**Hand-over after the customer visit: factory delivery robot**

The customer is a specialist maker who sells through dealers to small and mid-sized factories. Workers there walk parts from store to bench all day. They want an indoor robot with two open trays: load it, choose a station on a touch screen, and it drives there by itself. Dealers demonstrate it in showrooms, so it needs a friendly face and no visible cables. Local technicians will repair it.

Volume is 500 a year. It is a middle-priced product: cost matters, but it must not look cheap.

**What it must do**
- Carry 10 kg on each tray. The parts boxes have a 350 x 250 mm base and stand up to 250 mm high.
- Drive at 1.2 m/s on the level, climb 5 degree ramps fully loaded, and cross 8 mm door sills.
- Stop from full speed within 0.6 m, fully loaded, also down a ramp.
- Run ten hours on a charge, find its own dock, and refill within six hours.
- Find its way without floor markings, and notice people, low objects and drops.
- Have an emergency stop that cuts drive power without relying on software.

**Limits**
- Turn on the spot in a 700 mm aisle.
- At most 550 mm wide, 600 mm long and 1,450 mm high, so that people can see over it.
- Upper tray floor 550 to 700 mm up; middle of the screen 1,000 to 1,250 mm up.
- At most 50 kg empty, because two people lift it out of a van.

**Rough use**
- People will lean a hand on the upper tray's edge: allow 200 N.
- They will push its head: 100 N at the top must not bend anything.

Floors are dry, smooth and sometimes dusty. Fleets run several together, so each robot needs a readable number.

---

**What the brief means in numbers**

I budget 45 kg empty, so 65 kg (638 N) loaded. Starting up a 5 degree ramp at 0.5 m/s² takes 56 N for the slope, 32 N to accelerate and 13 N rolling drag: 101 N. The structural cases are 200 N on the upper tray's edge and 100 N on the head, about 1.27 m up.

**Turning in a 700 mm aisle**

1. *Drive wheels in the middle, a castor at each corner.* The base is 454 x 496 mm with 90 mm corners and sweeps a 588 mm circle. With the axle 160 mm nearer one end, the far corners would sweep about 870 mm.

2. *Hub motors.* Each wheel needs 101 N x 0.0825 m / 2 = 4.2 N m; the motor is rated 5 N m, 12 peak. At 139 rpm the 165 mm tyre runs 1.2 m/s without gears. A geared motor in line would need the space of the battery shelf, which stands 30 mm from the axle's inner end. The 6 x 6 x 10 key sees 12 N m / 10 mm = 1.2 kN. If one wheel carries half the loaded robot, 320 N acts 37 mm outside the arm: 12 N m, or about 35 MPa in the hollow 16 mm axle before the flat's small loss. Two 6003 bearings carry the hub.

**Six wheels on an uneven floor**

3. *Drive wheels on sprung arms.* Six rigid wheels would leave the drive wheels hanging at a sill. Each arm is 210 mm long and lets its wheel rise and drop 10 mm.

4. *Spring force is a compromise.* 92 N at the arm's tail, plus the weight of arm and wheel, puts 150 N on each drive wheel. With 107 N the loaded robot's tyres would give 155 N at a sill where its front castors need 185 N. The castors keep 141 of the empty robot's 441 N. More spring grips better but unloads the castors that keep the robot upright. The low pivot, 61 mm up, changes a wheel's load by only 61/210 = 0.29 of its traction.

**Trays people can reach and lean on**

5. *Two side uprights instead of a mast behind.* A mast behind the trays would take 200 N x 0.444 m = 89 N m from a hand on the front edge. At the side mounts it is 53 N m, shared by two. The uprights lean back 8.5 degrees, which keeps the head about 230 mm behind the upper tray's front edge.

6. *20 x 40 x 2 mm steel tube.* The head push gives 106 N m at the feet, 53 N m a tube; the screw holes there leave about 1,600 mm³, so that is 33 MPa of the steel's 235. Each tube steps out 16 mm above the lower tray and back in below the shoulder, which makes room for the upper tray's mounting blocks.

7. *Trays of 3 mm aluminium with 14 mm lips.* The lips make the floor about five times as stiff. A hand on the edge acts 135 mm beyond the front studs: 27 N m, about 70 MPa where the alloy yields at 193. The upper tray rests on two brackets; the lower stands on four posts.

**A face that survives a push**

8. *The neck is a tongue of the front yoke plate*, 70 x 5 mm steel. At its clamped root the push gives 100 N x 0.258 m = 26 N m, or 88 MPa against 235. A block between the two yoke plates backs it.

9. *A cat's head with an upright 10.1 inch touch screen*, tilted back 15 degrees toward a standing user.

**Seeing and stopping**

10. *Three kinds of eyes.* A laser scanner looks through a slit 165 to 180 mm above the floor. One depth camera looks forward and up; a second, under the upper tray, looks 45 degrees down for low objects and drops. Two sonars look back.

11. *Stop circuit in wire.* The button behind the head feeds the driver's enable input and the relay coils. Opening it cuts drive power and shorts the motor phases. A friction brake would also hold the robot unpowered. I left it out for cost and room, but each drive wheel needs a spring-applied one, in a wider hub, for over 60 N x 0.0825 m / 2 = 2.5 N m at 70 kg with ballast.

**Power and cables**

12. *A 25.6 V, 18 Ah pack*: 461 Wh / 45 W = 10.2 h. The charger gives 8 A, of which the electronics take about 1 A: 18 Ah / 7 A = 2.6 h, plus the taper. Head power and data climb inside the left upright. The stop loop and floor camera lead climb inside the right one. Rubber bushes guard the edges, and each motor lead runs free beside the battery shelf, so that it can follow its arm.

**Making 500 a year**

- Chassis plates, beams, deck, yokes and brackets: steel, laser cut and bent. Bends replace welds, so no heat warps the parts. Most are zinc plated.
- Trays: aluminium, laser cut, bent and powder coated.
- Swing arms: milled aluminium. Hubs, axles, pin, rods and posts: turned.
- Skirt and top shell: vacuum-formed ABS. They are large and simple, so one-sided tools suffice; walls need draft and openings are routed afterwards.
- Upright covers, shoulders, collar and head: injection-moulded ABS, 2.5 mm walls, with bosses and draft. One inner and one outer cover shape each serve both sides.
- Uprights: steel tube, bent and drilled. Tyres: moulded rubber.
- Neck and tray blocks: sawn bar, then drilled. Contact block: milled acetal. Mats, pads and filters: die cut.
- Power and control boards: FR4, populated and soldered. Suspension springs: coiled wire. Their rubber stops: sawn tube.
- Bought: motor parts, bearings, encoders, castors, battery, driver, computers, scanner, cameras, sonars, display, buttons and fasteners.

**Assembly**

1. Screw spring rods and stays to the bottom plate.
2. Build the wheels into their arms, pin both arms to the front beam, add castors and posts, and set both beams on the plate.
3. Fit springs, scanner and motor driver; plug the driver while the base is open. Let the drive wheels hang, and press each spring's cap down by hand to start its nut.
4. Raise the skirt from below, then add deck and top shell.
5. Bolt the uprights, with inner covers and tray blocks on, to the deck. Draw the leads through and join the uprights with the yoke plates; the front plate already carries its shoulder shell.
6. Fit the back shoulder shell, outer covers, collar, head and neck cover.
7. Lower battery and boards through the hatch; close it and fit the trays.

**Service**

- Battery and boards come out through the hatch once the lower tray is off.
- With the skirt off and the motor's lead unplugged, four clamp screws free a wheel sideways.

**Check against the brief**

| Target | Verdict |
|---|---|
| 10 kg a tray; box size | Met: 10 kg weighs 98 N, about half the hand's 200 N in point 7; 280 mm free above the lower mat; 304 mm of width beside the upper tray's button |
| 1.2 m/s; loaded ramp | Met on torque; the ramp start needs friction of about 0.31 |
| 8 mm sill | Met from rest at friction 0.6: the loaded front castors need 169 N x 0.872 = 147 N, or 194 N x 0.872 = 169 N at 70 kg with ballast, and the tyres give 218 N. The drive wheels themselves need friction of about 0.52 to climb it, so on dust it may need a run-up, to be tested. The empty robot's castors keep only 141 of 441 N, or 190 of 490 N with ballast, and a full stop lifts the rear ones about 10 mm, by estimate, which the ballast and anti-tip feet must curb, so hard stops and sills must be tested empty too |
| Stop in 0.6 m, level | To be tested. At friction 0.6 and 70 kg, with ballast, the tyres give 153 N and drag 14 N; 167 N / 70 kg stops it in 0.30 m, which leaves 0.25 s for reaction |
| Stop in 0.6 m, down a ramp | To be tested. At friction 0.6 and 70 kg, with ballast, 167 N less 60 N for the slope leaves 107 N; 107 N / 70 kg stops it from 1.2 m/s in 0.47 m, which leaves only 0.11 s for reaction. The controller must therefore slow to 0.7 m/s before each ramp on its map. That isn't programmed yet, and the customer, who asked for a stop from full speed, has still to be asked about it. At 0.7 m/s it stops in 0.16 m before reaction time, and at friction 0.5 in 0.20 m |
| Ten hours | To be tested with a new pack, at 10.2 h. Missed once it has aged: at 80% capacity, 461 Wh x 0.8 / 45 W = 8.2 h. To last, the pack needs 450 Wh / 0.8 = 563 Wh, or 22 Ah, plus what the brakes and the safety scanner draw; that draw, and room for the pack, have to be worked out |
| Refill in six hours | To be tested. The electronics stay on after docking alone and take about 1 A, so a 4 A charger would need over six hours. With 8 A, through a socket rated 10 A, 18 Ah / 7 A = 2.6 h, which leaves 3.4 h for the taper. A 22 Ah pack takes 22 Ah / 7 A = 3.1 h, which leaves 2.9 h for the taper and the share of brakes and scanner |
| Navigation, docking and detection | Sensors and rear contact bars provided; to be tested. Nothing sees a drop behind, so the back needs a sensor that looks down |
| Stop without software | Met by the circuit |
| 700 mm aisle | Met, 588 mm |
| Width, length, height | Met: 470, 505 over the dock contacts, about 1,290 mm |
| Tray and screen heights | Met: 632 and about 1,124 mm |
| 50 kg | 45 kg estimated; to be weighed. Ballast, anti-tip feet, brakes, bumper, safety scanner, rear drop sensor, the leads' cover and the larger pack must share the 5 kg left |
| 200 N and 100 N | Metal parts met on the stresses above; the head's ABS and its inserts to be tested |
| Robot number | Not shown: the 100 x 32 mm plate on the front is still blank. Its figures have to be drawn, then read from across an aisle |
| No visible cables | Missed: two leads run open under the upper tray, hidden only from standing height. They need a cover there |
| Middle price | Not costed; parts, tools and labour at 500 a year have to be priced before release |

**Weak spots**

- About 70 to 90 N at the top of the head, depending on direction, tips the loaded robot, and 50 to 60 N the empty one, by estimate. Pushed forward or back, the empty one starts to rock on its springs at about 20 N, and sideways at 141 N x 0.145 m / 1.27 m = 16 N. 100 N must tip it neither loaded nor empty: at 50 kg every tipping edge must then lie 100 N x 1.27 m / 490 N = 0.26 m out, where castors at the corners would sweep about 735 mm, so it needs anti-tip feet on all four sides, ballast and a lower head. Whether that is enough within the brief's limits, with feet that clear the sills, a tilt test must show.
- Without power it creeps at about 0.1 m/s on a 5 degree ramp, so it must not be parked there before it has brakes.
- There is no sprung bumper; contact avoidance rests on the sensors. The scanner must be a safety-rated one that opens the stop circuit itself, and the back needs a switching bumper, clear of the dock contacts, and a reverse speed low enough to stop within the bumper's give; scanner and bumper cost money.
- The bearings' lips are the hubs' only seals, so this is a dry-floor machine.

The model that follows has none of these changes yet. Its release waits for the wider stance and lower head, the brakes, the safety scanner, the bumper, the rear drop sensor, the leads' cover, the number, the larger pack and the slowing before ramps.

design.py (build123d, millimetres) builds the pieces and their assembly, and ends with product, the parts list, where each made piece names the folder of its shop programs. Its other words: bodies: what moves as one, the first standing still; joins: how the copies of a body hold; joints: a tree, each at 0 in the pose drawn; holds_by: the pair that keeps a setting, or hand, or load; stops: copies that meet at the end of a range; rolls: how it runs on the floor; springs: their two ends; cables: drawn only; order: each copy with the way it comes from, and how far; show: about six seconds of the product at work; along: threaded on before the wire is fixed; carries: the load of its use; yearly: how many are made in a year; spec: the ratings, loads, sizes and flows of such a product; drives: what moves each axis; tools: tool points with their payload. Part 1 of 3:

FILE: design.py
import functools
import math

from build123d import *


# Screws
CLEAR = {3: 3.4, 4: 4.5, 5: 5.5, 6: 6.6, 8: 9}
PITCH = {3: 0.5, 4: 0.7, 5: 0.8, 6: 1, 8: 1.25}
CLINCH = {4: (5.4, 7.9, 2), 6: (8.7, 11, 4)}  # shank, body, height of a self-clinching nut
STANDOFF_D, STANDOFF_L = 4.2, 8  # self-clinching M3 standoff
PILOT_D, WELL_D, BOSS_D = 2.3, 7, 7  # for 2.9 thread-forming screws
SUNK_D = 9  # countersink for an M4 screw to ISO 10642
DOWEL_D, DOWEL_SLIP = 4, 4.1  # dowels to ISO 2338, pressed into one piece and slipped into the other
WALL, DRAFT = 2.5, 1  # of the mouldings

# Base shells
BASE_W, BASE_L, BASE_CORNER, SIDE_BOW, FRONT_BOW = 454, 496, 90, 1600, 700
SHELL_T, SEAM_Z, SEAM_GAP, SLIT_H, SLIT_END = 3, 180, 1, 15, -160
SKIRT_H, SKIRT_DRAFT, SKIRT_EDGE = 147, 3, 11
TOP_H, TOP_DRAFT, TOP_EDGE = 82, 11, 30
FLOOR_OPENING = (368, 404, 50)
SKIRT_SCREWS = [(x * i, y * j) for x, y in ((195, 98), (45, 215)) for i in (-1, 1) for j in (-1, 1)]
NOTCH_X, NOTCH_W, NOTCH_R = 189, 77, 8.5
BEZEL_AT, BEZEL_TILT, BEZEL_PROUD, BEZEL_RIM = (0, -219, 241), 45, 1.5, 4
BEZEL = [(-66, -20), (66, -20), (46, 20), (-46, 20)]
BEZEL_R, BEZEL_WINDOW, BEZEL_DEPTH, BEZEL_PLAY = 7, (60, 15), 10, 0.15
NUMBER_PLATE, NUMBER_CORNER, NUMBER_Z = (100, 32, 1), 3, 200
HATCH_WIDE, HATCH_LONG, HATCH_COVER = (336, 196), (200, 248), (354, 268, 2)  # boards and battery lift out here, under the lower tray

# Back of the base, measured down its wall from the seam
CONTACT_Y, CONTACT_GAP, CONTACT_SCREWS = -75, 40, 70
CONTACT_BAR, CONTACT_BLOCK, CONTACT_CORNER, CONTACT_SUNK, CONTACT_PLAY = (90, 14, 5), (110, 68, 8), 8, 2, 0.6
THIN_NUT, WASHER, TERMINAL, NUT_ROOM = (7, 2), (9, 4.3, 0.8), (8, 0.8, 17, 4.5), 9.5  # M4; the terminal's eye, thickness, reach and barrel
BUTTON_D, SOCKET_D, PANEL_PLAY = 19, 20, 0.3
POWER_BUTTON, RELEASE_BUTTON, CHARGE_SOCKET = (-80, -40), (90, -40), (-112, -40)
ANTENNA, ANTENNA_AT, SONAR_AT = (50, 12, 1), (58, -18), (100, -75)

# Chassis
PLATE_T, PLATE_INSET = 5, 20
PLATE_TOP = SEAM_Z - SKIRT_H + SHELL_T + PLATE_T
WHEEL_WELL = (153, 206, 162)  # inner x, outer x, length
SWITCH_WAY = (66, 208)  # beyond this corner the plate is cut away, so that the skirt drops with its switches in
CASTER_X, CASTER_ROWS, CASTER_ROOM = 145, (-160, 172), 57
CASTER_H, CASTER_D, CASTER_TRAIL, CASTER_PLATE, CASTER_HOLES = 88, 65, 20, 60, 46
BEAM_T, BEAM_W, BEAM_WEB, BEAM_END, BEAM_SCREWS = 6, 66, 74, 192, (100, 40)
POST_D, POST_X, POST_SET, POST_THREAD = 16, 178, 43, 16  # each post stands so much nearer the drive axle than its castor
DECK_T, DECK_TOP, DECK_L, DECK_SKIRT, DECK_TONGUE = 4, 239, 320, 57, 80
POST_L = DECK_TOP - DECK_T - CASTER_H - BEAM_T
SHELL_POST_L, SHELL_SPIGOT, SHELL_HOLE, SHELL_THREAD = SEAM_Z + TOP_H - SHELL_T - DECK_TOP, 8, 9, 9.5
STAY_T, STAY_W, STAY_HEEL, STAY_TOP, STAY_GAP, STAY_SCREWS = 5, 46, 207, 160, 1.5, (24, 432)  # the stays back the skirt against knocks and the dock
SHEET_T = 2
SHELF_H, SHELF_WEB, SHELF_FOOT, SHELF_L = 40, 75, 95, 240
SHELF_TOE, SHELF_SCREWS = -72, [(87, -62), (87, 87)]  # the feet end behind the swing arms' shanks
BATTERY, BATTERY_CORNER, PAD_T, PAD_SET = (140, 200, 95), 6, 5, 3.5  # the lid squeezes the pad by 30%
SHELF_TOP = PLATE_TOP + SHELF_H
LID_H, LID_W, LID_LIP, LID_SCREWS, LID_STUDS = PAD_SET + BATTERY[2] + SHEET_T, 126, 20, (100, 224), (104, 170)
BOARD_TRAY = (332, 190)
BOARD_Z, BOARD_T, BOARD_HOLE = SHELF_TOP + LID_H + STANDOFF_L, 1.6, 3.2
DRIVER, DRIVER_Y, DRIVER_SCREWS = (97, 150, 31), 36, (60, 162)  # its sockets face the open bay of the rear beam
COMPUTER, COMPUTER_SCREWS = (100, 130, 30), (70, 142)
POWER_BOARD, POWER_X, POWER_SCREWS = (104, 180), 112, [(x, y) for x in (-47, 47) for y in (-85, 0, 85)]
CONTROL_BOARD, CONTROL_X, CONTROL_SCREWS = (72, 100), -112, [(x, y) for x in (-31, 31) for y in (-45, 45)]
SCANNER_Y, SCANNER_Z, SCANNER, SCANNER_HOLES = -168, 112, (60, 60, 43), 44
SCANNER_H = SCANNER_Z - PLATE_TOP - BEAM_T
SCANNER_WEB, SCANNER_FOOT, SCANNER_SEAT = 37, 60, (-40, 31)
CAMERA, CAMERA_BACK, CAMERA_HOLES = (70, 20, 12), 15.5, 45

# Sockets, in their boards' coordinates
POWER_SOCKETS = {"drive": (-30, 79), "battery": (-4, 79), "dock": (18, 81), "charger": (35, 81), "switch": (43, 36), "enable": (43, 16), "brake": (-25, -22),
                 "head": (43, -36), "scanner": (30, -79), "computer": (-42, -42), "stop": (29, 7), "link": (8, -9)}
CONTROL_SOCKETS = {"link": (27, -22), "driver": (-14, 43), "battery": (-28, 26), "computer": (27, 20), "tray": (8, -43), "release": (8, 43), "stop": (-28, 4), "sonars": (-28, -22)}
PLUG_H = 10

# Suspension
TRACK, WHEEL_D, WHEEL_W = 360, 165, 45
AXLE_Z = WHEEL_D / 2
ARM_L, PIVOT_Z, ARM_SWING = 210, 61, 2.75  # a long arm on a low pivot: traction changes the wheel's load by 0.29 of itself; the wheel rises and drops 10
ARM_X, ARM_W, ARM_TOP, ARM_BOTTOM, ARM_END, ARM_BOSS = 125, 36, 18, -6.5, 72, 13  # heights and lengths from the axle
SHANK_W, SHANK_Z, SHANK_Y, CRANK_Y, CRANK_R = 28, (-17.5, -2), (-182, -120), (-104, -80), 4  # the shank passes under the front beam, between its web and the castor
SPRING_Y, TAIL_TOP, SEAT_D, SEAT_Z, ROD_SLOT = 55, 4, 26, 2, (15, 11)
PIN_D, PIN_PLAY, PIVOT_PLAY, CLIP_D, CLIP_OUTER, CLIP_T = 14, 0.05, 0.3, 12, 23, 1.3
BUSH_D, BUSH_L, BUSH_FLANGE, BUSH_LEAD = 16, 12, (22, 1), 0.4
SHANK_X = BEAM_WEB + BEAM_T / 2 + PIVOT_PLAY + BUSH_FLANGE[1] + SHANK_W / 2
LUG_TOP, LUG_GAP = 15, 56  # the front beam's lugs for the pivot, and the gap between them for the stay
CLAMP, CLAMP_SCREWS, CLAMP_ACCESS = (ARM_W, 42, 8), (20, 26), 9.5  # the screws are reached from under the robot, and the wheel draws out sideways
SPRING_D, SPRING_WIRE, SPRING_L, SPRING_FREE, SPRING_COILS = 25, 2.5, 70, 101.5, 12  # 92 N, which with the weight of arm and wheel puts 150 N on each drive wheel: the castors keep a third of the empty robot
ROD_D, ROD_THREAD, ROD_TAP, CAP_D, CAP_T, CAP_BORE = 10, 18, 12, 30, 4, 8.2
ROD_L = AXLE_Z + SEAT_Z + SPRING_L - PLATE_TOP
BUMP_D, BUMP_L, DROOP_D, STOP_BORE, STOP_GAP = 17, 8, 21, 9, 12
STEM_L, DROOP_L = SPRING_L - BUMP_L - STOP_GAP, AXLE_Z + ARM_BOTTOM - PLATE_TOP - STOP_GAP

# Hub motor, along its axle from the middle of the tyre, outward positive
RIM_D, TYRE_EDGE, RIM_IN, RIM_OUT, HUB_FACE, HUB_BOSS, HUB_END = 138, 9, -18, 20, 16, 46, 30
MAGNET_D, MAGNET_BORE, MAGNET_SPAN = 120, 106, (-11, 13)
STATOR_D, STATOR_SPAN, STATOR_HUB, STATOR_TEETH = 105, (-10, 12), (2, 14), 27
BEARING_BORE, BEARING_D, BEARING_W, BEARING_LIP = 17, 35, 10, 29  # 6003-2RS
BEARING_SEAT, BEARING_FLOAT, TYRE_LEAD = BEARING_D - 0.02, 0.2, (1.5, 5.5)  # N7; end float on the axle; the tyre's lead-in
COVER_T, COVER_END, COVER_SCREWS, COVER_CIRCLE, COVER_THREAD = 4, -28, 6, 128, 10
AXLE_D, AXLE_BORE, AXLE_FLAT, COLLAR_D, STATOR_BORE = 16, 10, 7, 22, 20
JOURNAL_D, STATOR_SEAT = BEARING_BORE - 0.01, STATOR_BORE + 0.04  # ground to g6, as the hub turns and the inner rings stand, and to r6
POLE_RING, POLE_SUNK, ENCODER_PLAY, ENCODER_SCREWS = (56, 44, 2), 1, 0.05, [(-23, 0), (23, 0)]
AXLE_SHOULDER = ARM_X + ARM_W / 2 - TRACK / 2
AXLE_START, AXLE_END = AXLE_SHOULDER - ARM_W - 1, HUB_FACE + BEARING_W - 0.5
KEY, KEY_Z, KEY_DEPTH, LEAD_SLOT, LEAD_SLOT_Z = (6, 6, 10), 8, 3.5, (14, 8), -8  # key to DIN 6885 A

# Frame: x across, y up along the lean from the floor, z toward the front
LEAN, FRAME_FOOT, FRAME_DEPTH = 8.5, -46, 75
TUBE, TUBE_CORNER, TUBE_X, TUBE_R, TUBE_SPAN, JOG = (20, 40, 2), 4, 205.5, 70, (187, 1000), 16
JOGS = (370, 420, 865, 915)
COVER_IN, COVER_SEAM, COVER_OUT, COVER_R = -13.5, 5.5, 13.5, 30  # from the middle of the tube
INNER_SPAN, INNER_EDGE, OUTER_EDGE = (249, 950), 4, 6
FOOT_Y, FLARE_Y, FLARE = 176, 300, 13
FOOT_SLOT = (46, 5, 335)  # length, width, middle
COVER_STATIONS, COVER_BOSS_Z, BOSS_MEET = (275, 520, 740, 935), 27.5, 3
COVER_PAD = (30, 12, 1.5)  # foam between tube and outer cover, squeezed by a third
SEAM_X, INNER_X = TUBE_X + COVER_SEAM, TUBE_X + COVER_IN
SHOULDER, PEAK, CRADLE, COLLAR_LAP = (SEAM_X, 1013), (118, 1068), (95, 1016), 22
SEAM_RADII = (20, 7, 16)
ARCH = [(INNER_X, 996), (132, 1003), (90, 988)]
ARCH_RADII = (12, 30, 30)
FOOT_Y_MID, FOOT_BOLTS, FOOT_DOWEL, FOOT_WAY, ACCESS_D = 209.5, (21, 29), 13.5, 18, 11
YOKE_T, YOKE_FOOT, YOKE_BOLTS = 5, 952, [(203.5, 960), (203.5, 990)]
YOKE_SLEEVE, SLEEVE_HOLE = (8, 5.3, TUBE[1] - 0.5), 8.1  # shorter than the tube is deep, so that the yoke plates clamp the tube but can't crush it
TUBE_PLUG, PLUG_NOTCH = (16.4, 36.4, 5), (2.5, 16)  # the notch's floor from the tube's middle, and its width
SHOULDER_SCREWS, SHOULDER_WELLS, SHOULDER_WELL_D = [(150, 1026), (70, 1003)], [(126, 1036)], 8.5
NECK_BLOCK, NECK_BLOCK_Y, NECK_BOLTS, COLLAR_SCREWS, COLLAR_THREAD = (60, 25, TUBE[1]), 1005.5, 44, 20, 12
TONGUE_W, TONGUE_BEND, TONGUE_L, COLLAR_WAY = 70, 1040, 92, (42, 11, 22)

# Trays
UPPER_TRAY, LOWER_TRAY, TRAY_CORNER = (382, 444), (374, 430), 55
TRAY_T, TRAY_BEND, LIP_H, LIP_END, LIP_CORNER, MAT_T = 3, 4, 14, 60, 5, 2
LOWER_TRAY_Z, UPPER_TRAY_Z, TRAY_BUTTON = 299, 627, (133, 26)
TRAY_POSTS, TRAY_SCREW_HOLE, MAT_GAP, MAT_HOLE = (290, 240), 5, 1, 26
BLOCK, BLOCK_Y, BLOCK_BOLTS, BLOCK_SCREWS, BLOCK_DOWEL = (20, 60, 54), 601, 44, 40, (12, 11)
BLOCK_WAY, SLEEVE_D, SLEEVE_BORE = 16.5, 16, 13  # a lead passes with its plug on
HANGER_T, HANGER_L, HANGER_W, HANGER_H, HANGER_STUD_X, HANGER_STUDS = 3, 300, 38, 48, 164, 260
HANGER_X = TUBE_X + JOG - TUBE[0] / 2 - BLOCK[0]
FLOOR_TILT, FLOOR_KNEE, FLOOR_CAMERA = 45, -180, 22  # the floor camera looks down from under the upper tray, so far along its bracket
FLOOR_BRACKET, FLOOR_STUD = (104, 22, 36), (45, -13)  # width, flange and leg; from the knee

# Head: x across, y up the face, z out of the face from the seam
HEAD_W, HEAD_H, HEAD_CORNER, HEAD_SIDE_BOW, HEAD_END_BOW, HEAD_TILT = 206, 294, 46, 1600, 1000, 15
FACE_Z, FACE_DRAFT, FACE_EDGE, BACK_Z, BACK_DRAFT, BACK_EDGE = 20, 12, 5, 28, 15, 16
EAR = [(86, 80), (108, 130), (105, 171), (68, 165), (20, 126)]
EAR_RADII, EAR_T, EAR_DRAFT, EAR_EDGE = (14, 60, 17, 40, 14), 12, 15, 6
GLASS_INSET, GLASS_T, DISPLAY, DISPLAY_Y = 13, 1.5, (143, 229, 4), -8
SOUND_SLOT, SOUND_FILTER = (72, 9, 34), (84, 13, 4, 2)  # length, width, middle
FACE_CAMERA, FACE_CAMERA_Y = (30, 8, 6), 119
HEAD_RISE, HEAD_MOUNT, HEAD_SCREWS, MOUNTS, MOUNT_Y = 87, 40, (162, 190), (50, 70), -40
MOUNT_PAD = (104, 176, 1.5)  # the wall is thicker under the neck cover, where the neck holds it
HEAD_BOARD, HEAD_BOARD_Y, HEAD_BOARD_Z, HEAD_BOARD_SCREWS = (96, 80), 60, -16.5, (88, 72)
SPEAKER, SPEAKER_AT = (22, 56, 14), (67, 42)
HEAD_PORTS, HEAD_PORT_Y, HEAD_PORT = {"data": (19, 16), "supply": (33.5, 9)}, 29, (14, 13.5)  # middle and width; they are plugged from behind, in the neck
HEAD_WAY_X, HEAD_WAY = 24.5, (30, 18)
NECK, NECK_TOP, NECK_DRAFT, NECK_EDGE, NECK_FLANGE = (114, 62), 48, 4, 12, 10
NECK_SCREWS, NECK_SCREW_Y, STOP_Y, STOP_D = (124, 70), -40, 16, 22


def sin(angle):
    return math.sin(math.radians(angle))


def cos(angle):
    return math.cos(math.radians(angle))


def tan(angle):
    return math.tan(math.radians(angle))


def leaning(origin, angle):
    """A plane that faces the front and leans back by the angle."""
    return Plane(origin=origin, x_dir=(1, 0, 0), z_dir=(0, -cos(angle), sin(angle)))


FRAME = leaning((0, FRAME_FOOT, 0), LEAN)
TONGUE_Z = TUBE[1] / 2 + YOKE_T
TONGUE = leaning(FRAME.from_local_coords((0, TONGUE_BEND, TONGUE_Z)), HEAD_TILT)
HEAD = leaning(TONGUE.from_local_coords((0, HEAD_RISE, HEAD_MOUNT)), HEAD_TILT)
FACET = leaning(BEZEL_AT, BEZEL_TILT)
SKIRT_BACK = Plane(origin=(0, BASE_L / 2, 0), x_dir=(-1, 0, 0), z_dir=(0, cos(SKIRT_DRAFT), -sin(SKIRT_DRAFT)))
SEAM = Pos(0, 0, SEAM_Z)
BACK = Plane(SEAM * SKIRT_BACK.location)
BLOCK_AT = FRAME.from_local_coords((0, BLOCK_Y, 0))
UP = (Align.CENTER, Align.CENTER, Align.MIN)
DOWN = (Align.CENTER, Align.CENTER, Align.MAX)
CUT = Mode.SUBTRACT


def corners(size, x=0.0, y=0.0):
    return [(x + i * size[0] / 2, y + j * size[1] / 2) for i in (-1, 1) for j in (-1, 1)]


def both_sides(points):
    return [(s * x, y) for s in (-1, 1) for x, y in points]


def mirrored(half):
    """The right half of an outline, followed by its left half."""
    return [*half, *[(-x, y) for x, y in reversed(half)]]


def line_through(points, radii=0, shift=0.0, closed=False):
    """A wire through the points with its corners rounded, moved by shift to its left."""
    points, n = [Vector(*p) for p in points], len(points)
    radii = list(radii) if isinstance(radii, (list, tuple)) else [radii] * n
    left, stops = lambda v: Vector(-v.Y, v.X), []
    for k, p in enumerate(points):
        a = (p - points[k - 1]).normalized() if k or closed else None
        b = (points[(k + 1) % n] - p).normalized() if k < n - 1 or closed else None
        if a is None or b is None:
            stops.append([p + left(b if a is None else a) * shift])
        elif not radii[k]:
            stops.append([p + left(a + b) * (shift / (1 + a.dot(b)))])
        else:
            turn = math.atan2(a.cross(b).Z, a.dot(b))
            reach, r = radii[k] * abs(math.tan(turn / 2)), math.copysign(radii[k], turn)
            centre = p - a * reach + left(a) * r
            stops.append([centre - left(way.normalized()) * (r - shift) for way in (a, a + b, b)])
    edges = []
    for k, stop in enumerate(stops):
        edges += [Edge.make_three_point_arc(*stop)] if len(stop) == 3 else []
        edges += [Edge.make_line(stop[-1], stops[(k + 1) % n][0])] if k < n - 1 or closed else []
    return Wire(edges)


def facing_up(wire):
    face = Face(wire)
    return face if face.normal_at().Z > 0 else -face


def outline(points, radii=0, inset=0.0):
    """The face inside points that run anticlockwise."""
    return facing_up(line_through(points, radii, inset, closed=True))


def band(points, radii, left, right):
    """The face between two lines that follow the points at these distances to the left."""
    a, b = line_through(points, radii, left), line_through(points, radii, right)
    return facing_up(Wire([*a.edges(), *b.edges(), Edge.make_line(a @ 0, b @ 0), Edge.make_line(a @ 1, b @ 1)]))


def bent(middle, t, r=None):
    """The section of a sheet along its middle line, with the inside radius r."""
    return band(middle, (r or t) + t / 2, t / 2, -t / 2)


def hat(foot, web, height, t):
    """A section that stands on two feet, from the origin's level up to height."""
    return bent(mirrored([(foot, t / 2), (web, t / 2), (web, height - t / 2)]), t)


def bowed(width, length, corner, side_bow, end_bows, inset=0.0):
    """A rounded rectangle with sides and ends bowed to these radii; an end without a radius is straight."""
    side_centre, ends = Vector(width / 2 - side_bow, 0), []
    for way, bow in zip((-1, 1), end_bows):
        y = length / 2 - corner
        for _ in range(20):
            x = side_centre.X + math.sqrt((side_bow - corner) ** 2 - y * y)
            y = length / 2 - bow + math.sqrt((bow - corner) ** 2 - x * x) if bow else y
        centre = Vector(x, way * y)
        a = (centre - side_centre).normalized()
        b = (centre - Vector(0, way * (length / 2 - bow))).normalized() if bow else Vector(0, way)
        ends.append([centre + v.normalized() * (corner - inset) for v in (a, a + b, b)] + [Vector(0, way * (length / 2 - inset))])
    flip, edges = lambda p: Vector(-p.X, p.Y), []
    for (a, middle, b, tip), bow in zip(ends, end_bows):
        edges += [Edge.make_three_point_arc(a, middle, b), Edge.make_three_point_arc(flip(a), flip(middle), flip(b))]
        edges += [Edge.make_three_point_arc(b, tip, flip(b)) if bow else Edge.make_line(b, flip(b))]
    side = [ends[0][0], Vector(width / 2 - inset, 0), ends[1][0]]
    return facing_up(Wire([*edges, Edge.make_three_point_arc(*side), Edge.make_three_point_arc(*map(flip, side))]))


def drafted(face, height, angle, edge=0.0):
    """The face raised (or sunk, for a negative height) with draft, its far edge rounded."""
    way = math.copysign(1, height)
    with BuildPart() as body:
        extrude(face, abs(height), dir=(0, 0, way))
        sides = [f for f in body.faces() if f.bounding_box().size.Z > abs(height) / 2]
        draft(sides, Plane(origin=face.center(), z_dir=(0, 0, way)), angle)
        if edge > 0:
            fillet([e for e in body.edges() if abs(e.center().Z - face.center().Z - height) < 0.01], edge)
    return body.part


def peg(d, height, mode=Mode.ADD, angle=DRAFT):
    """A boss or a cored hole: d across at its tip, which lies at the location, and widening along z."""
    Cone(d / 2, d / 2 + height * tan(angle), height, align=UP, mode=mode)


def pilot(depth):
    """A cored hole for a thread-forming screw, from the location along z."""
    taper = depth * tan(0.6) / 2
    Cone(PILOT_D / 2 + taper, PILOT_D / 2 - taper, depth, align=UP, mode=CUT)


def holes(points, d, plane=Plane.XY, depth=None):
    """Through holes, or holes that reach depth to each side of the plane."""
    with Locations([plane * Pos(*p) for p in points]):
        Cylinder(d / 2, 2 * (depth or BASE_L), mode=CUT)


def turned(profile):
    """A solid of revolution about z from (radius, z) corners."""
    with BuildPart() as part:
        with BuildSketch(Plane.XZ):
            add(facing_up(Wire.make_polygon(profile)))
        revolve(axis=Axis.Z)
    return part.part


def ring(outer, bore, z0, z1):
    return turned([(bore / 2, z0), (outer / 2, z0), (outer / 2, z1), (bore / 2, z1)])


# Skins: the outer bodies, and with an inset the rooms inside them


def base_plan(inset=0.0):
    return bowed(BASE_W, BASE_L, BASE_CORNER, SIDE_BOW, (FRONT_BOW, None), inset)


@functools.cache
def skirt_skin(inset=0.0):
    return drafted(base_plan(inset / cos(SKIRT_DRAFT)), inset - SKIRT_H, SKIRT_DRAFT, SKIRT_EDGE - inset)


@functools.cache
def top_skin(inset=0.0):
    return drafted(base_plan(inset / cos(TOP_DRAFT)), TOP_H - inset, TOP_DRAFT, TOP_EDGE - inset)


def head_plan(inset=0.0):
    return bowed(HEAD_W, HEAD_H, HEAD_CORNER, HEAD_SIDE_BOW, (HEAD_END_BOW, HEAD_END_BOW), inset)


@functools.cache
def head_skin(side, inset=0.0):
    """The front (1) or the back (-1) of the head, with half of each ear."""
    depth, angle, edge = (FACE_Z, FACE_DRAFT, FACE_EDGE) if side > 0 else (BACK_Z, BACK_DRAFT, BACK_EDGE)
    ear = drafted(outline(EAR, EAR_RADII, inset / cos(EAR_DRAFT)), side * (EAR_T - inset), EAR_DRAFT, EAR_EDGE - inset)
    with BuildPart() as skin:
        add(drafted(head_plan(inset / cos(angle)), side * (depth - inset), angle, edge - inset))
        add([ear, ear.mirror(Plane.YZ)])
    return skin.part


@functools.cache
def neck_skin(inset=0.0):
    plan = outline(mirrored([(NECK[0] / 2, -HEAD_H / 2), (NECK[0] / 2, NECK_TOP)]), 2 * NECK_EDGE + 6, inset)
    return drafted(Pos(0, 0, -BACK_Z) * plan, inset - NECK[1], NECK_DRAFT, NECK_EDGE - inset)


def jog_points(x, y0, y1):
    """The line of an upright, which steps outward between the lower tray and the shoulder."""
    return [(x, y0), *[(x + JOG * out, y) for out, y in zip((0, 1, 1, 0), JOGS)], (x, y1)]


def tube_x(y):
    return TUBE_X + JOG * (JOGS[1] <= y <= JOGS[2])


def swept_channel(points, radii, far, depth, edge, inset):
    """A cover's body along a line. Its closed face lies far to the right of the line (to the left if negative), and it is depth deep."""
    way, path = math.copysign(1, far), line_through(points, radii)
    half = lambda n: FRAME_DEPTH / 2 - inset - n * tan(DRAFT)
    top, rim = abs(far) - inset, abs(far) - depth - bool(inset)
    section = outline([(rim, -half(rim)), (top, -half(top)), (top, half(top)), (rim, half(rim))], (0, edge - inset, edge - inset, 0))
    start = Plane(origin=path @ 0, x_dir=(path % 0).cross(Vector(0, 0, way)), z_dir=path % 0)
    return Solid.sweep(start * section, path, transition=Transition.TRANSFORMED)


@functools.cache
def inner_skin(inset=0.0):
    points = jog_points(SEAM_X, INNER_SPAN[0] - 10, INNER_SPAN[1] + 10)
    return swept_channel(points, COVER_R, COVER_IN - COVER_SEAM, COVER_SEAM - COVER_IN, INNER_EDGE, inset)


def slope_point(down):
    """The point on the seam that lies so far down the shoulder from its peak."""
    return tuple(Vector(*PEAK) + (Vector(*SHOULDER) - Vector(*PEAK)).normalized() * down)[:2]


OUTER_SEAM = [*jog_points(SEAM_X, FLARE_Y, SHOULDER[1])[1:], slope_point(COLLAR_LAP - 10)]
OUTER_RADII = [*[COVER_R] * 4, SEAM_RADII[0], 0]
COLLAR_SEAM = mirrored([slope_point(COLLAR_LAP + 10), PEAK, CRADLE])
COLLAR_RADII = [0, *SEAM_RADII[1:], *SEAM_RADII[:0:-1], 0]


@functools.cache
def outer_skin(inset=0.0):
    """The white cover, which flares over the base at its foot."""
    points = [(SEAM_X + FLARE * (FLARE_Y - FOOT_Y + 20) / (FLARE_Y - FOOT_Y), FOOT_Y - 20), (SEAM_X, FLARE_Y), *OUTER_SEAM]
    return swept_channel(points, [0, 200, *OUTER_RADII], COVER_OUT - COVER_SEAM, 24, OUTER_EDGE, inset)


@functools.cache
def collar_skin(inset=0.0):
    return swept_channel(COLLAR_SEAM, COLLAR_RADII, COVER_OUT - COVER_SEAM, COVER_OUT - COVER_SEAM, OUTER_EDGE, inset)


def beyond(point, way):
    """All that lies on the far side of a cut through the point, square to the frame."""
    return Plane(origin=point, x_dir=(0, 0, 1), z_dir=way) * Pos(0, 0, 40) * Solid.make_box(200, 160, 80, Plane((-100, -80, -40)))


SLOPE = (Vector(*PEAK) - Vector(*SHOULDER)).normalized()
INNER_ENDS = [((SEAM_X, y), (-sin(DRAFT), way * cos(DRAFT), 0)) for y, way in zip(INNER_SPAN, (-1, 1))]
OUTER_ENDS = [((SEAM_X, FOOT_Y), (sin(DRAFT), -cos(DRAFT), 0)), (slope_point(COLLAR_LAP + 0.2), SLOPE)]
COLLAR_ENDS = [((s * slope_point(COLLAR_LAP)[0], slope_point(COLLAR_LAP)[1]), (-s * SLOPE.X, -SLOPE.Y, 0)) for s in (-1, 1)]


def inside_seam(lap=0.55):
    """All that lies inside the seam round the shoulders, with draft toward the front."""
    plan = outline(mirrored([(SEAM_X, INNER_SPAN[1] + 0.2 + lap), SHOULDER, PEAK, CRADLE]), [0, *SEAM_RADII, *SEAM_RADII[::-1], 0], -lap)
    return drafted(plan, FRAME_DEPTH / 2 + 1, DRAFT)


def above_arch(inset=0.0):
    """All of the frame's plane that lies outside the opening between the uprights."""
    half = [*ARCH[::-1], (INNER_X, JOGS[3]), (SEAM_X + 30, JOGS[3]), (SEAM_X + 30, PEAK[1] + 30)]
    radii = [*ARCH_RADII[::-1], 8, 8, 8]
    return outline(mirrored(half), [*radii, *radii[::-1]], inset)


@functools.cache
def shoulder_skin(inset=0.0):
    return drafted(above_arch(inset), FRAME_DEPTH / 2 - inset, DRAFT, INNER_EDGE - inset)


# Base shells

CASTERS = [(s * CASTER_X, y) for s in (-1, 1) for y in CASTER_ROWS]
CONTACTS = [(0, CONTACT_Y + s * CONTACT_GAP / 2) for s in (1, -1)]
CONTACT_HOLES = corners((CONTACT_SCREWS, CONTACT_GAP), 0, CONTACT_Y)
FLOOR_HOLES = [(SKIRT_SCREWS, CLEAR[4]), (corners(STAY_SCREWS), CLEAR[6])]  # the second clear the tips of the stays' screws
BACK_HOLES = [(POWER_BUTTON, BUTTON_D + PANEL_PLAY), (RELEASE_BUTTON, BUTTON_D + PANEL_PLAY), (CHARGE_SOCKET, SOCKET_D + PANEL_PLAY),
              *[(p, BUTTON_D + PANEL_PLAY) for p in both_sides([SONAR_AT])], *[(p, CLEAR[4]) for p in CONTACT_HOLES]]


def floor_opening():
    with BuildSketch() as opening:
        RectangleRounded(*FLOOR_OPENING)
        RectangleRounded(2 * WHEEL_WELL[1], WHEEL_WELL[2], 8)
        with Locations(CASTERS):
            Circle(CASTER_ROOM)
    return opening.sketch


def notch_plan():
    """Where the uprights pass the top shell, seen along their lean."""
    with BuildSketch() as plan:
        with Locations((NOTCH_X + 30, 0), (-NOTCH_X - 30, 0)):
            RectangleRounded(60, NOTCH_W, NOTCH_R)
    return plan.sketch


def hatch_opening():
    (wide, near), (narrow, far) = [(w / 2, l / 2) for w, l in (HATCH_WIDE, HATCH_LONG)]
    return outline(mirrored([(narrow, -far), (narrow, -near), (wide, -near), (wide, near), (narrow, near), (narrow, far)]), 10)


def make_skirt():
    with BuildPart() as skirt:
        add(skirt_skin())
        add(skirt_skin(SHELL_T), mode=CUT)
        extrude(Pos(0, 0, -SKIRT_H) * floor_opening(), SKIRT_EDGE, mode=CUT)
        with Locations((0, SLIT_END, 0)):  # the scanner's slit
            Box(BASE_L, BASE_L / 2, 2 * SLIT_H, align=(Align.CENTER, Align.MAX, Align.CENTER), mode=CUT)
        for points, d in FLOOR_HOLES:
            holes(points, d, Plane.XY.offset(-SKIRT_H), 2 * SHELL_T)
        for at, d in BACK_HOLES:
            holes([at], d, SKIRT_BACK, 2 * SHELL_T)
    return skirt.part


ALONG_LEAN = Plane(origin=(0, FRAME_FOOT, -SEAM_Z), x_dir=(1, 0, 0), z_dir=FRAME.y_dir)


def make_top_shell():
    with BuildPart() as shell:
        add(top_skin())
        add(top_skin(SHELL_T), mode=CUT)
        split(bisect_by=Plane.XY.offset(SEAM_GAP))
        extrude(ALONG_LEAN * notch_plan(), FLARE_Y, mode=CUT)
        extrude(SEAM.inverse() * (FACET * Pos(0, 0, -BEZEL_DEPTH) * outline(BEZEL, BEZEL_R, -BEZEL_PLAY)), 4 * BEZEL_DEPTH, mode=CUT)
        extrude(hatch_opening(), TOP_H, mode=CUT)
        holes(corners(TRAY_POSTS), SHELL_HOLE)
    return shell.part


def make_hatch_cover():
    with BuildPart() as cover:
        with BuildSketch():
            RectangleRounded(*HATCH_COVER[:2], 20)
        extrude(amount=HATCH_COVER[2])
        holes(corners(TRAY_POSTS), CLEAR[5])
    return cover.part


def bezel_crown(proud=BEZEL_PROUD):
    return FACET.location.inverse() * SEAM * top_skin(-proud)


def make_camera_bezel():
    with BuildPart() as bezel:
        add(drafted(Pos(0, 0, -WALL) * outline(BEZEL, BEZEL_R), 24, DRAFT / 2))
        add(bezel_crown(), mode=Mode.INTERSECT)
        add(drafted(Pos(0, 0, 24) * outline(BEZEL, BEZEL_R, BEZEL_RIM - 24 * tan(4)), -24, 4), mode=CUT)
        with BuildSketch():
            RectangleRounded(*BEZEL_WINDOW, 4)
        extrude(amount=-WALL, mode=CUT)
    return bezel.part


NUMBER_DROP = (NUMBER_Z - SEAM_Z) * tan(TOP_DRAFT)
NUMBER_R = (FRONT_BOW - NUMBER_DROP) / cos(TOP_DRAFT)


def make_number_plate():
    width, height, t = NUMBER_PLATE
    with BuildPart() as plate:
        with BuildSketch():
            RectangleRounded(width, height, NUMBER_CORNER)
        extrude(amount=5, both=True)
        add(Pos(0, 0, -NUMBER_R) * Rot(90, 0, 0) * ring(2 * (NUMBER_R + t), 2 * NUMBER_R, -height, height), mode=Mode.INTERSECT)
    return plate.part


def make_contact_block():
    length, width, t = CONTACT_BLOCK
    with BuildPart() as block:
        with BuildSketch():
            RectangleRounded(length, width, CONTACT_CORNER)
        extrude(amount=t)
        with BuildSketch(Plane.XY.offset(t)):
            with GridLocations(0, CONTACT_GAP, 1, 2):
                SlotOverall(CONTACT_BAR[0] + CONTACT_PLAY, CONTACT_BAR[1] + CONTACT_PLAY)
        extrude(amount=-CONTACT_SUNK, mode=CUT)
        holes(corners((CONTACT_SCREWS, CONTACT_GAP)), NUT_ROOM)
    return block.part


def make_contact_bar():
    with BuildPart() as bar:
        with BuildSketch():
            SlotOverall(*CONTACT_BAR[:2])
        extrude(amount=CONTACT_BAR[2])
        with Locations([(s * CONTACT_SCREWS / 2, 0, CONTACT_BAR[2]) for s in (-1, 1)]):
            CounterSinkHole(CLEAR[4] / 2, SUNK_D / 2, counter_sink_angle=90)
    return bar.part


# Chassis

BEAM_HOLES = [p for y in CASTER_ROWS for p in corners(BEAM_SCREWS, 0, y)]
RODS = both_sides([(ARM_X, SPRING_Y)])
POSTS = [(math.copysign(POST_X, x), y - math.copysign(POST_SET, y)) for x, y in CASTERS]
DRIVER_HOLES = corners(DRIVER_SCREWS, 0, DRIVER_Y)
PLATE_TAPS = {5: BEAM_HOLES + both_sides(SHELF_SCREWS) + corners(STAY_SCREWS), 4: SKIRT_SCREWS + DRIVER_HOLES}
BEAM_TAPS = both_sides(corners((CASTER_HOLES, CASTER_HOLES), CASTER_X))
BEAM_H = CASTER_H - PLATE_TOP + BEAM_T


def make_bottom_plate():
    with BuildPart() as plate:
        with BuildSketch() as plan:
            add(base_plan(PLATE_INSET))
            with Locations(CASTERS):
                Circle(CASTER_ROOM + 1, mode=CUT)
            with Locations([(x + math.copysign(48, x), y + math.copysign(48, y)) for x, y in CASTERS]):
                Rectangle(160, 160, mode=CUT)
            with Locations(both_sides([(SWITCH_WAY[0] + 40, SWITCH_WAY[1] + 20)])):
                RectangleRounded(80, 40, 6, mode=CUT)
            with GridLocations(2 * (WHEEL_WELL[0] + 50), 0, 2, 1):
                RectangleRounded(100, WHEEL_WELL[2], 8, mode=CUT)
        extrude(amount=PLATE_T)
        holes(RODS, CLEAR[6])
        holes(both_sides(corners(CLAMP_SCREWS, ARM_X)), CLAMP_ACCESS)
        for d, points in PLATE_TAPS.items():
            holes(points, d)
    return plate.part


def make_caster_beam():
    lug = POST_SET + 12
    plan = [(BEAM_END - 16, -BEAM_W / 2), (BEAM_END, -BEAM_W / 4), (BEAM_END, lug), (POST_X - 14, lug), (POST_X - 22, BEAM_W / 2)]
    with BuildPart() as beam:
        extrude(Plane.XZ * bent(mirrored([(BEAM_END, BEAM_H - BEAM_T / 2), (BEAM_WEB, BEAM_H - BEAM_T / 2), (BEAM_WEB, BEAM_T / 2)]), BEAM_T), lug, both=True)
        extrude(outline(mirrored(plan), 6), BEAM_H, mode=Mode.INTERSECT)
        holes(corners(BEAM_SCREWS), CLEAR[5])
        holes(both_sides([(POST_X, POST_SET)]), CLEAR[6])
        holes(BEAM_TAPS, 6)
    return beam.part


BEAM_PIVOT = (-ARM_L - CASTER_ROWS[0], PIVOT_Z - PLATE_TOP)


def make_pivot_beam():
    """The front beam: its webs reach forward and carry the swing arms' pin."""
    (y, z), root = BEAM_PIVOT, -BEAM_W / 2
    tip, top = y - ARM_BOSS, z + LUG_TOP
    lugs = Plane.XZ.offset(-root) * bent(mirrored([(BEAM_WEB, top), (BEAM_WEB, BEAM_T / 2)]), BEAM_T)
    with BuildPart() as beam:
        extrude(lugs, root - tip, dir=(0, -1, 0))
        extrude(Plane.YZ * outline([(tip, 0), (root, 0), (root, top), (tip, top)], (0, 0, 0, ARM_BOSS)), BEAM_END, both=True, mode=Mode.INTERSECT)
        with BuildSketch():
            with Locations((0, tip)):
                RectangleRounded(LUG_GAP, 2 * (root - tip - BEAM_T), BEAM_T)
        extrude(amount=BEAM_T, mode=CUT)
        add(make_caster_beam())
        holes([BEAM_PIVOT], PIN_D, Plane.YZ)
        holes([(x, y - CASTER_ROWS[0]) for x, y in SKIRT_SCREWS if y < CASTER_ROWS[0]], CLEAR[6])  # over the tips of the skirt's screws
    return beam.part


def make_post():
    with BuildPart() as post:
        Cylinder(POST_D / 2, POST_L, align=UP)
        chamfer(post.edges().filter_by(GeomType.CIRCLE), 0.5)
        for end in (Plane.XY.offset(POST_L), Plane(origin=(0, 0, 0), z_dir=(0, 0, -1))):
            add(end * tapped_hole(6, POST_THREAD), mode=CUT)
    return post.part


def make_shell_post():
    """Its spigot passes the top shell, so that the tray's post tightens on metal."""
    r, top = POST_D / 2, SHELL_POST_L + SHELL_T
    with BuildPart() as post:
        add(turned([(0, 0), (r - 0.5, 0), (r, 0.5), (r, SHELL_POST_L), (SHELL_SPIGOT / 2, SHELL_POST_L), (SHELL_SPIGOT / 2, top - 0.5), (SHELL_SPIGOT / 2 - 0.5, top), (0, top)]))
        for end in (Plane.XY.offset(top), Plane(origin=(0, 0, 0), z_dir=(0, 0, -1))):
            add(end * tapped_hole(4, SHELL_THREAD), mode=CUT)
    return post.part


STAY_HOLES = both_sides([(STAY_SCREWS[0] / 2, STAY_SCREWS[1] / 2)])


def make_skirt_stay():
    behind_wall = lambda z: BASE_L / 2 - (SEAM_Z - PLATE_TOP - z) * tan(SKIRT_DRAFT) - (SHELL_T + STAY_GAP + STAY_T / 2) / cos(SKIRT_DRAFT)
    middle = [(STAY_HEEL, STAY_T / 2), *[(behind_wall(z), z) for z in (STAY_T / 2, STAY_TOP - PLATE_TOP)]]
    with BuildPart() as stay:
        extrude(Plane.YZ * bent(middle, STAY_T), STAY_W / 2, both=True)
        holes(STAY_HOLES, CLEAR[5])
    return stay.part


def tapped_hole(d, depth):
    """A blind thread down from the origin, with the tap drill's hole and point under it."""
    core, bottom = (d - PITCH[d]) / 2, -depth - 3 * PITCH[d]
    return turned([(0, 0), (d / 2, 0), (d / 2, -depth), (core, -depth), (core, bottom), (0, bottom - core / tan(59))])


FLANGE_X = TUBE_X - TUBE[0] / 2
FOOT_HOLES, FOOT_DOWELS = corners(FOOT_BOLTS, 0, FOOT_Y_MID), both_sides([(FOOT_DOWEL, FOOT_Y_MID)])
ACROSS_FRAME = Plane(origin=FRAME.origin, x_dir=-FRAME.z_dir, z_dir=(1, 0, 0))
CAMERA_SEAT = FACET.offset(-CAMERA_BACK)


def make_deck():
    down = Pos(0, 0, -DECK_TOP)
    tab = [CAMERA_SEAT.from_local_coords((0, y, -DECK_T / 2)) for y in (-CAMERA[1] / 2, 0)]
    knee = (tab[1].Y + (DECK_TOP - DECK_T / 2 - tab[1].Z) / tan(BEZEL_TILT), -DECK_T / 2)
    foot = FRAME.from_local_coords((0, FOOT_Y_MID, 0)).Y
    flange = [(foot - 45, -DECK_SKIRT), (foot + 45, -DECK_SKIRT), (DECK_L / 2, -26), (DECK_L / 2, 5), (-DECK_L / 2, 5), (-DECK_L / 2, -26)]
    with BuildPart() as deck:
        extrude(Plane.XZ * bent(mirrored([(FLANGE_X - DECK_T / 2, -DECK_SKIRT), (FLANGE_X - DECK_T / 2, -DECK_T / 2)]), DECK_T), DECK_L / 2, both=True)
        extrude(Plane.YZ * outline(flange, (10, 10, 6, 0, 0, 6)), BASE_W, both=True, mode=Mode.INTERSECT)
        extrude(Plane.YZ * bent([(-DECK_L / 2, -DECK_T / 2), knee, (tab[0].Y, tab[0].Z - DECK_TOP)], DECK_T), DECK_TONGUE / 2, both=True)
        extrude(hatch_opening(), -DECK_T, mode=CUT)
        holes(POSTS, CLEAR[6], depth=DECK_T)
        holes(corners(TRAY_POSTS), CLEAR[4], depth=DECK_T)
        holes(FOOT_HOLES, CLINCH[6][0], down * ACROSS_FRAME.location)
        holes(FOOT_DOWELS, DOWEL_D, down * ACROSS_FRAME.location)
        holes([(0, FOOT_Y_MID)], FOOT_WAY, down * ACROSS_FRAME.location)
        holes(both_sides([(CAMERA_HOLES / 2, 0)]), CLEAR[3], down * CAMERA_SEAT.location, DECK_T)
    return deck.part


def make_battery_shelf():
    with BuildPart() as shelf:
        extrude(Plane.XZ * hat(SHELF_FOOT, SHELF_WEB, SHELF_H, SHEET_T), SHELF_L / 2, both=True)
        with Locations((0, SHELF_TOE, 0)):
            Box(2 * SHELF_FOOT, SHELF_L, 3 * SHEET_T, align=(Align.CENTER, Align.MAX, Align.MIN), mode=CUT)
        holes(both_sides(SHELF_SCREWS), CLEAR[5])
        holes(corners(LID_SCREWS), CLINCH[4][0])
    return shelf.part


LID_WEB = BATTERY[1] / 2 + 1 + SHEET_T / 2


def make_battery_lid():
    side, top = BATTERY[0] / 2 + 2.5 + SHEET_T / 2, LID_H - SHEET_T / 2
    with BuildPart() as lid:
        extrude(Plane.YZ * hat(SHELF_L / 2, LID_WEB, LID_H, SHEET_T), LID_W / 2, both=True)
        extrude(Plane.XZ * bent(mirrored([(side, LID_H - LID_LIP), (side, top)]), SHEET_T), BATTERY[1] / 2 - 30, both=True)
        with BuildSketch(Plane.XZ):  # the pack's leads pass here
            with Locations((0, LID_H / 2)):
                RectangleRounded(70, 50, 8)
        extrude(amount=SHELF_L, both=True, mode=CUT)
        holes(corners(LID_SCREWS), CLEAR[4])
        holes(corners(LID_STUDS), 4)
    return lid.part


def make_battery_pad():
    with BuildPart() as pad:
        with BuildSketch():
            RectangleRounded(*BATTERY[:2], BATTERY_CORNER)
        extrude(amount=PAD_T)
    return pad.part


BOARD_POSTS = corners(COMPUTER_SCREWS) + [(middle + x, y) for middle, screws in ((POWER_X, POWER_SCREWS), (CONTROL_X, CONTROL_SCREWS)) for x, y in screws]


def make_board_tray():
    with BuildPart() as tray:
        with BuildSketch():
            RectangleRounded(*BOARD_TRAY, 10)
        extrude(amount=SHEET_T)
        holes(BOARD_POSTS, STANDOFF_D)
        holes(corners(LID_STUDS), CLEAR[4])
    return tray.part


def make_scanner_bracket():
    with BuildPart() as bracket:
        extrude(Plane.XZ.offset(-SCANNER_SEAT[1]) * hat(SCANNER_FOOT, SCANNER_WEB, SCANNER_H, SHEET_T), SCANNER_SEAT[1] - SCANNER_SEAT[0], dir=(0, -1, 0))
        holes(corners(BEAM_SCREWS), CLEAR[5])
        holes(corners((SCANNER_HOLES, SCANNER_HOLES), 0, SCANNER_Y - CASTER_ROWS[0]), CLEAR[3])
    return bracket.part


def bare_board(size, screws):
    with BuildPart() as board:
        Box(*size, BOARD_T, align=UP)
        holes(screws, BOARD_HOLE)
    return board.part


def make_power_board():
    return bare_board(POWER_BOARD, POWER_SCREWS)


def make_control_board():
    return bare_board(CONTROL_BOARD, CONTROL_SCREWS)


# Suspension, about the axle

PIVOT = (-ARM_L, PIVOT_Z - AXLE_Z)
SHANK_SPAN = (ARM_X - SHANK_X - SHANK_W / 2, ARM_X - SHANK_X + SHANK_W / 2)  # inward from the middle of the arm's seat


def arm_profile():
    (y, z), (under, over), (front, rear), step = PIVOT, SHANK_Z, SHANK_Y, SPRING_Y - SPRING_D
    points = [(y - ARM_BOSS, z - ARM_BOSS), (y + 6, z - ARM_BOSS), (front, under), (rear, under), (rear + 60, ARM_BOTTOM), (ARM_END, ARM_BOTTOM), (ARM_END, TAIL_TOP),
              (step + 4, TAIL_TOP), (step - 8, ARM_TOP), (rear + 45, ARM_TOP), (rear, over), (front, over), (y - ARM_BOSS, z + ARM_BOSS - 2)]
    return outline(points, (ARM_BOSS - 1, 14, 25, 40, 40, 2, 2, 9, 7, 40, 25, 40, ARM_BOSS - 1))


def make_swing_arm():
    """The right arm, cranked inward to its shank."""
    (near, far), (outer, inner), half = SHANK_SPAN, CRANK_Y, ARM_W / 2
    front, rear = -ARM_L - ARM_BOSS, ARM_END
    plan = [(near, front), (far, front), (far, inner), (half, inner), (half, rear), (-half, rear), (-half, outer), (near, outer)]
    with BuildPart() as arm:
        extrude(Plane.YZ * arm_profile(), far, both=True)
        extrude(outline(plan, (0, 0, 0, CRANK_R, 0, 0, 0, CRANK_R)), AXLE_Z, both=True, mode=Mode.INTERSECT)
        with BuildSketch(Plane.YZ):  # the axle's seat
            with Locations((0, -AXLE_D / 2)):
                SlotCenterToCenter(AXLE_D, AXLE_D, rotation=90)
        extrude(amount=ARM_W, both=True, mode=CUT)
        with Locations([Pos(x, *PIVOT) * Rot(0, angle, 0) for x, angle in ((near, -90), (far, 90))]):
            CounterSinkHole(BUSH_D / 2, BUSH_D / 2 + BUSH_LEAD, counter_sink_angle=90)
        with Locations((0, SPRING_Y, SEAT_Z)):
            Cylinder(SEAT_D / 2, ARM_TOP, align=UP, mode=CUT)
        with BuildSketch():
            with Locations((0, SPRING_Y)):
                SlotOverall(*ROD_SLOT, rotation=90)
        extrude(amount=ARM_TOP, both=True, mode=CUT)
        holes(corners(CLAMP_SCREWS), 5)
    return arm.part


def make_left_swing_arm():
    with BuildPart() as arm:
        add(make_swing_arm())
        mirror(about=Plane.YZ, mode=Mode.REPLACE)
    return arm.part


def make_axle_clamp():
    with BuildPart() as clamp:
        with BuildSketch():
            RectangleRounded(*CLAMP[:2], 4)
        extrude(amount=CLAMP[2])
        holes(corners(CLAMP_SCREWS), CLEAR[5])
    return clamp.part


PIN_GRIP = SHANK_X + SHANK_W / 2 + BUSH_FLANGE[1]  # from the middle to each clip
PIN_R, PIN_END, PIN_LEAD = (PIN_D - PIN_PLAY) / 2, PIN_GRIP + 4.7, 0.8


def make_pivot_pin():
    groove = PIN_GRIP + CLIP_T + 0.05
    end = [(PIN_R, PIN_GRIP), (CLIP_D / 2, PIN_GRIP), (CLIP_D / 2, groove), (PIN_R, groove), (PIN_R, PIN_END - PIN_LEAD), (PIN_R - PIN_LEAD, PIN_END), (0, PIN_END)]
    return turned([(r, -z) for r, z in end[::-1]] + end)


ROD_RELIEF = (6.2, 3)  # diameter and width at the M8 thread


def make_spring_rod():
    r, top, (relief, wide) = ROD_D / 2, ROD_L + ROD_THREAD, ROD_RELIEF
    with BuildPart() as rod:
        add(turned([(0, 0), (r - 0.3, 0), (r, 0.3), (r, ROD_L), (relief / 2, ROD_L), (relief / 2, ROD_L + wide), (4, ROD_L + wide), (4, top - 0.8), (3.2, top), (0, top)]))
        add(Rot(180, 0, 0) * tapped_hole(6, ROD_TAP), mode=CUT)
    return rod.part


CAP_SPIGOT, STEM_BORE = (SPRING_D - 2 * SPRING_WIRE - 0.5, 4), ROD_D + 0.2  # the spigot centres the spring; the stem backs the bump stop


def cap_outside():
    stem, spigot, r = BUMP_D / 2, CAP_SPIGOT[0] / 2, CAP_D / 2
    return [(stem - 0.5, -STEM_L), (stem, 0.5 - STEM_L), (stem, -CAP_SPIGOT[1] - 2), (spigot, -CAP_SPIGOT[1]), (spigot, 0), (r, 0), (r, CAP_T - 1), (r - 1, CAP_T)]


def make_spring_cap():
    return turned([*cap_outside(), (CAP_BORE / 2, CAP_T), (CAP_BORE / 2, 0), (STEM_BORE / 2, 0), (STEM_BORE / 2, -STEM_L)])


def make_spring():
    return ring(SPRING_D, SPRING_D - 2 * SPRING_WIRE, 0, SPRING_L)


def make_bump_stop():
    return ring(BUMP_D, STOP_BORE, 0, BUMP_L)


def make_droop_stop():
    return ring(DROOP_D, STOP_BORE, 0, DROOP_L)


# Hub motor

COVER_HOLES = [(COVER_CIRCLE / 2 * cos(360 * k / COVER_SCREWS), COVER_CIRCLE / 2 * sin(360 * k / COVER_SCREWS)) for k in range(COVER_SCREWS)]
AXLE_BORE_END = STATOR_HUB[0] - 3

def axle_profile(stock=0.0):
    shank, journal, collar, seat = AXLE_D / 2 - 0.02, JOURNAL_D / 2 + stock, COLLAR_D / 2, STATOR_SEAT / 2 + stock
    return [(shank - 0.5, AXLE_START), (shank, AXLE_START + 0.5), (shank, AXLE_SHOULDER), (journal - 0.2, AXLE_SHOULDER), (journal, AXLE_SHOULDER + 0.8), (journal, -HUB_FACE),
            (collar - 0.3, -HUB_FACE), (collar, 0.3 - HUB_FACE), (collar, STATOR_HUB[0]), (seat, STATOR_HUB[0]), (seat, HUB_FACE - 0.5), (seat - 0.5, HUB_FACE), (journal, HUB_FACE), (journal, AXLE_END - 0.5), (journal - 0.5, AXLE_END)]


def make_axle():
    bore = AXLE_BORE / 2
    with BuildPart() as axle:
        add(turned([*axle_profile(), (0, AXLE_END), (0, AXLE_BORE_END + bore / tan(59)), (bore, AXLE_BORE_END), (bore, AXLE_START)]))
        with Locations((0, -AXLE_FLAT, AXLE_SHOULDER)):  # the flat that takes the torque
            Box(AXLE_D, 4, 60, align=(Align.CENTER, Align.MAX, Align.MAX), mode=CUT)
        with BuildSketch(Plane.XZ.offset(STATOR_BORE / 2 - KEY_DEPTH)):
            with Locations((0, KEY_Z)):
                SlotOverall(KEY[2], KEY[0], rotation=90)
        extrude(amount=KEY[1], mode=CUT)
        with BuildSketch(Plane.XZ):  # the lead leaves the bore here
            with Locations((0, LEAD_SLOT_Z)):
                SlotOverall(*LEAD_SLOT, rotation=90)
        extrude(amount=-COLLAR_D, mode=CUT)
    return axle.part


def hub_inside():
    magnet, seat, floor = MAGNET_D / 2, BEARING_SEAT / 2, HUB_FACE + BEARING_W + BEARING_FLOAT
    return [(magnet + 0.5, RIM_IN), (magnet, RIM_IN + 0.5), (magnet, MAGNET_SPAN[1]), (magnet - 4, MAGNET_SPAN[1]), (magnet - 4, HUB_FACE), (seat + 0.5, HUB_FACE),
            (seat, HUB_FACE + 0.5), (seat, floor), (BEARING_LIP / 2, floor), (BEARING_LIP / 2, floor + 1), (0, floor + 1)]


def hub_outside():
    return [(0, HUB_END), (HUB_BOSS / 2 - 2, HUB_END), (HUB_BOSS / 2 + 2, RIM_OUT), (RIM_D / 2 - 1, RIM_OUT), (RIM_D / 2, RIM_OUT - 1), (RIM_D / 2, RIM_IN)]


def make_hub_shell():
    with BuildPart() as shell:
        add(turned(hub_inside() + hub_outside()))
        with Locations([Pos(x, y, RIM_IN) * Rot(180, 0, 0) for x, y in COVER_HOLES]):
            add(tapped_hole(4, COVER_THREAD), mode=CUT)
    return shell.part


def cover_inside():
    spigot, seat, recess, floor = MAGNET_D / 2 - 0.02, BEARING_SEAT / 2, (POLE_RING[0] + ENCODER_PLAY) / 2, -HUB_FACE - POLE_SUNK  # the recess centres the encoder's ring
    return [(RIM_D / 2, RIM_IN), (spigot, RIM_IN), (spigot, -HUB_FACE - 0.4), (spigot - 0.4, -HUB_FACE), (recess + 0.3, -HUB_FACE), (recess, -HUB_FACE - 0.3), (recess, floor),
            (seat + 0.5, floor), (seat, floor - 0.5), (seat, -HUB_FACE - BEARING_W), (BEARING_LIP / 2, -HUB_FACE - BEARING_W)]


def cover_outside():
    return [(BEARING_LIP / 2, COVER_END), (HUB_BOSS / 2 - 1, COVER_END), (HUB_BOSS / 2 + 2, RIM_IN - COVER_T), (RIM_D / 2, RIM_IN - COVER_T)]


def make_hub_cover():
    with BuildPart() as cover:
        add(turned(cover_inside() + cover_outside()))
        with Locations([Pos(x, y, RIM_IN - COVER_T) * Rot(180, 0, 0) for x, y in COVER_HOLES]):
            CounterSinkHole(CLEAR[4] / 2, SUNK_D / 2, counter_sink_angle=90)
    return cover.part


def make_tyre():
    side = [(RIM_D / 2, WHEEL_W / 2 - TYRE_LEAD[1]), (RIM_D / 2 + TYRE_LEAD[0], WHEEL_W / 2), (WHEEL_D / 2, WHEEL_W / 2)]
    with BuildPart() as tyre:
        add(turned(side + [(r, -z) for r, z in side[::-1]]))
        fillet(tyre.edges().filter_by(GeomType.CIRCLE).sort_by(SortBy.RADIUS)[-2:], TYRE_EDGE)
    return tyre.part


# Frame

BLOCK_HOLES = [(0, BLOCK_Y + s * BLOCK_BOLTS / 2) for s in (-1, 1)]
BLOCK_DOWELS = both_sides([(BLOCK_DOWEL[0], BLOCK_Y - BLOCK_DOWEL[1])])
ALONG_X = Plane(origin=(0, 0, 0), x_dir=(0, 0, -1), z_dir=(1, 0, 0))  # its y is the frame's
TUBE_LINE = jog_points(TUBE_X, *TUBE_SPAN)


def make_upright():
    width, depth, wall = TUBE
    with BuildPart() as tube:
        with BuildLine():
            add(line_through(TUBE_LINE, TUBE_R))
        with BuildSketch(Plane.XZ.offset(-TUBE_SPAN[0])):
            with Locations((TUBE_X, 0)):
                RectangleRounded(width, depth, TUBE_CORNER)
                RectangleRounded(width - 2 * wall, depth - 2 * wall, TUBE_CORNER - wall, mode=CUT)
        sweep()
        for points, dowels in ((FOOT_HOLES, FOOT_DOWELS), (BLOCK_HOLES, BLOCK_DOWELS)):  # the screws go in through the outer wall and clamp the inner one
            middle = tube_x(points[0][1])
            holes(points, CLEAR[6], ALONG_X.offset(middle - width / 2), wall)
            holes(dowels, DOWEL_SLIP, ALONG_X.offset(middle - width / 2), wall)
            holes(points, ACCESS_D, ALONG_X.offset(middle + width / 2), wall)
        holes([(0, BLOCK_Y)], BLOCK_WAY, ALONG_X.offset(HANGER_X + BLOCK[0]), wall)
        holes([(0, FOOT_Y_MID)], FOOT_WAY, ALONG_X.offset(FLANGE_X), wall)
        holes(YOKE_BOLTS, SLEEVE_HOLE)
    return tube.part


def tube_plug_corners():
    (x, y), (floor, half) = [v / 2 for v in TUBE_PLUG[:2]], (PLUG_NOTCH[0], PLUG_NOTCH[1] / 2)
    return [(-x, -y, 2), (x, -y, 2), (x, -half, 0), (floor, -half, 2), (floor, half, 2), (x, half, 0), (x, y, 2), (-x, y, 2)]


def make_tube_plug():  # keeps the cables off the tube's edge
    with BuildPart() as plug:
        extrude(outline([c[:2] for c in tube_plug_corners()], [c[2] for c in tube_plug_corners()]), TUBE_PLUG[2])
    return plug.part


COVER_SCREW_AT = [Pos(tube_x(y) + BOSS_MEET, y, s * COVER_BOSS_Z) * Rot(0, -90, 0) for y in COVER_STATIONS for s in (-1, 1)]  # z points inward
WELL_DEPTH = BOSS_MEET - COVER_IN
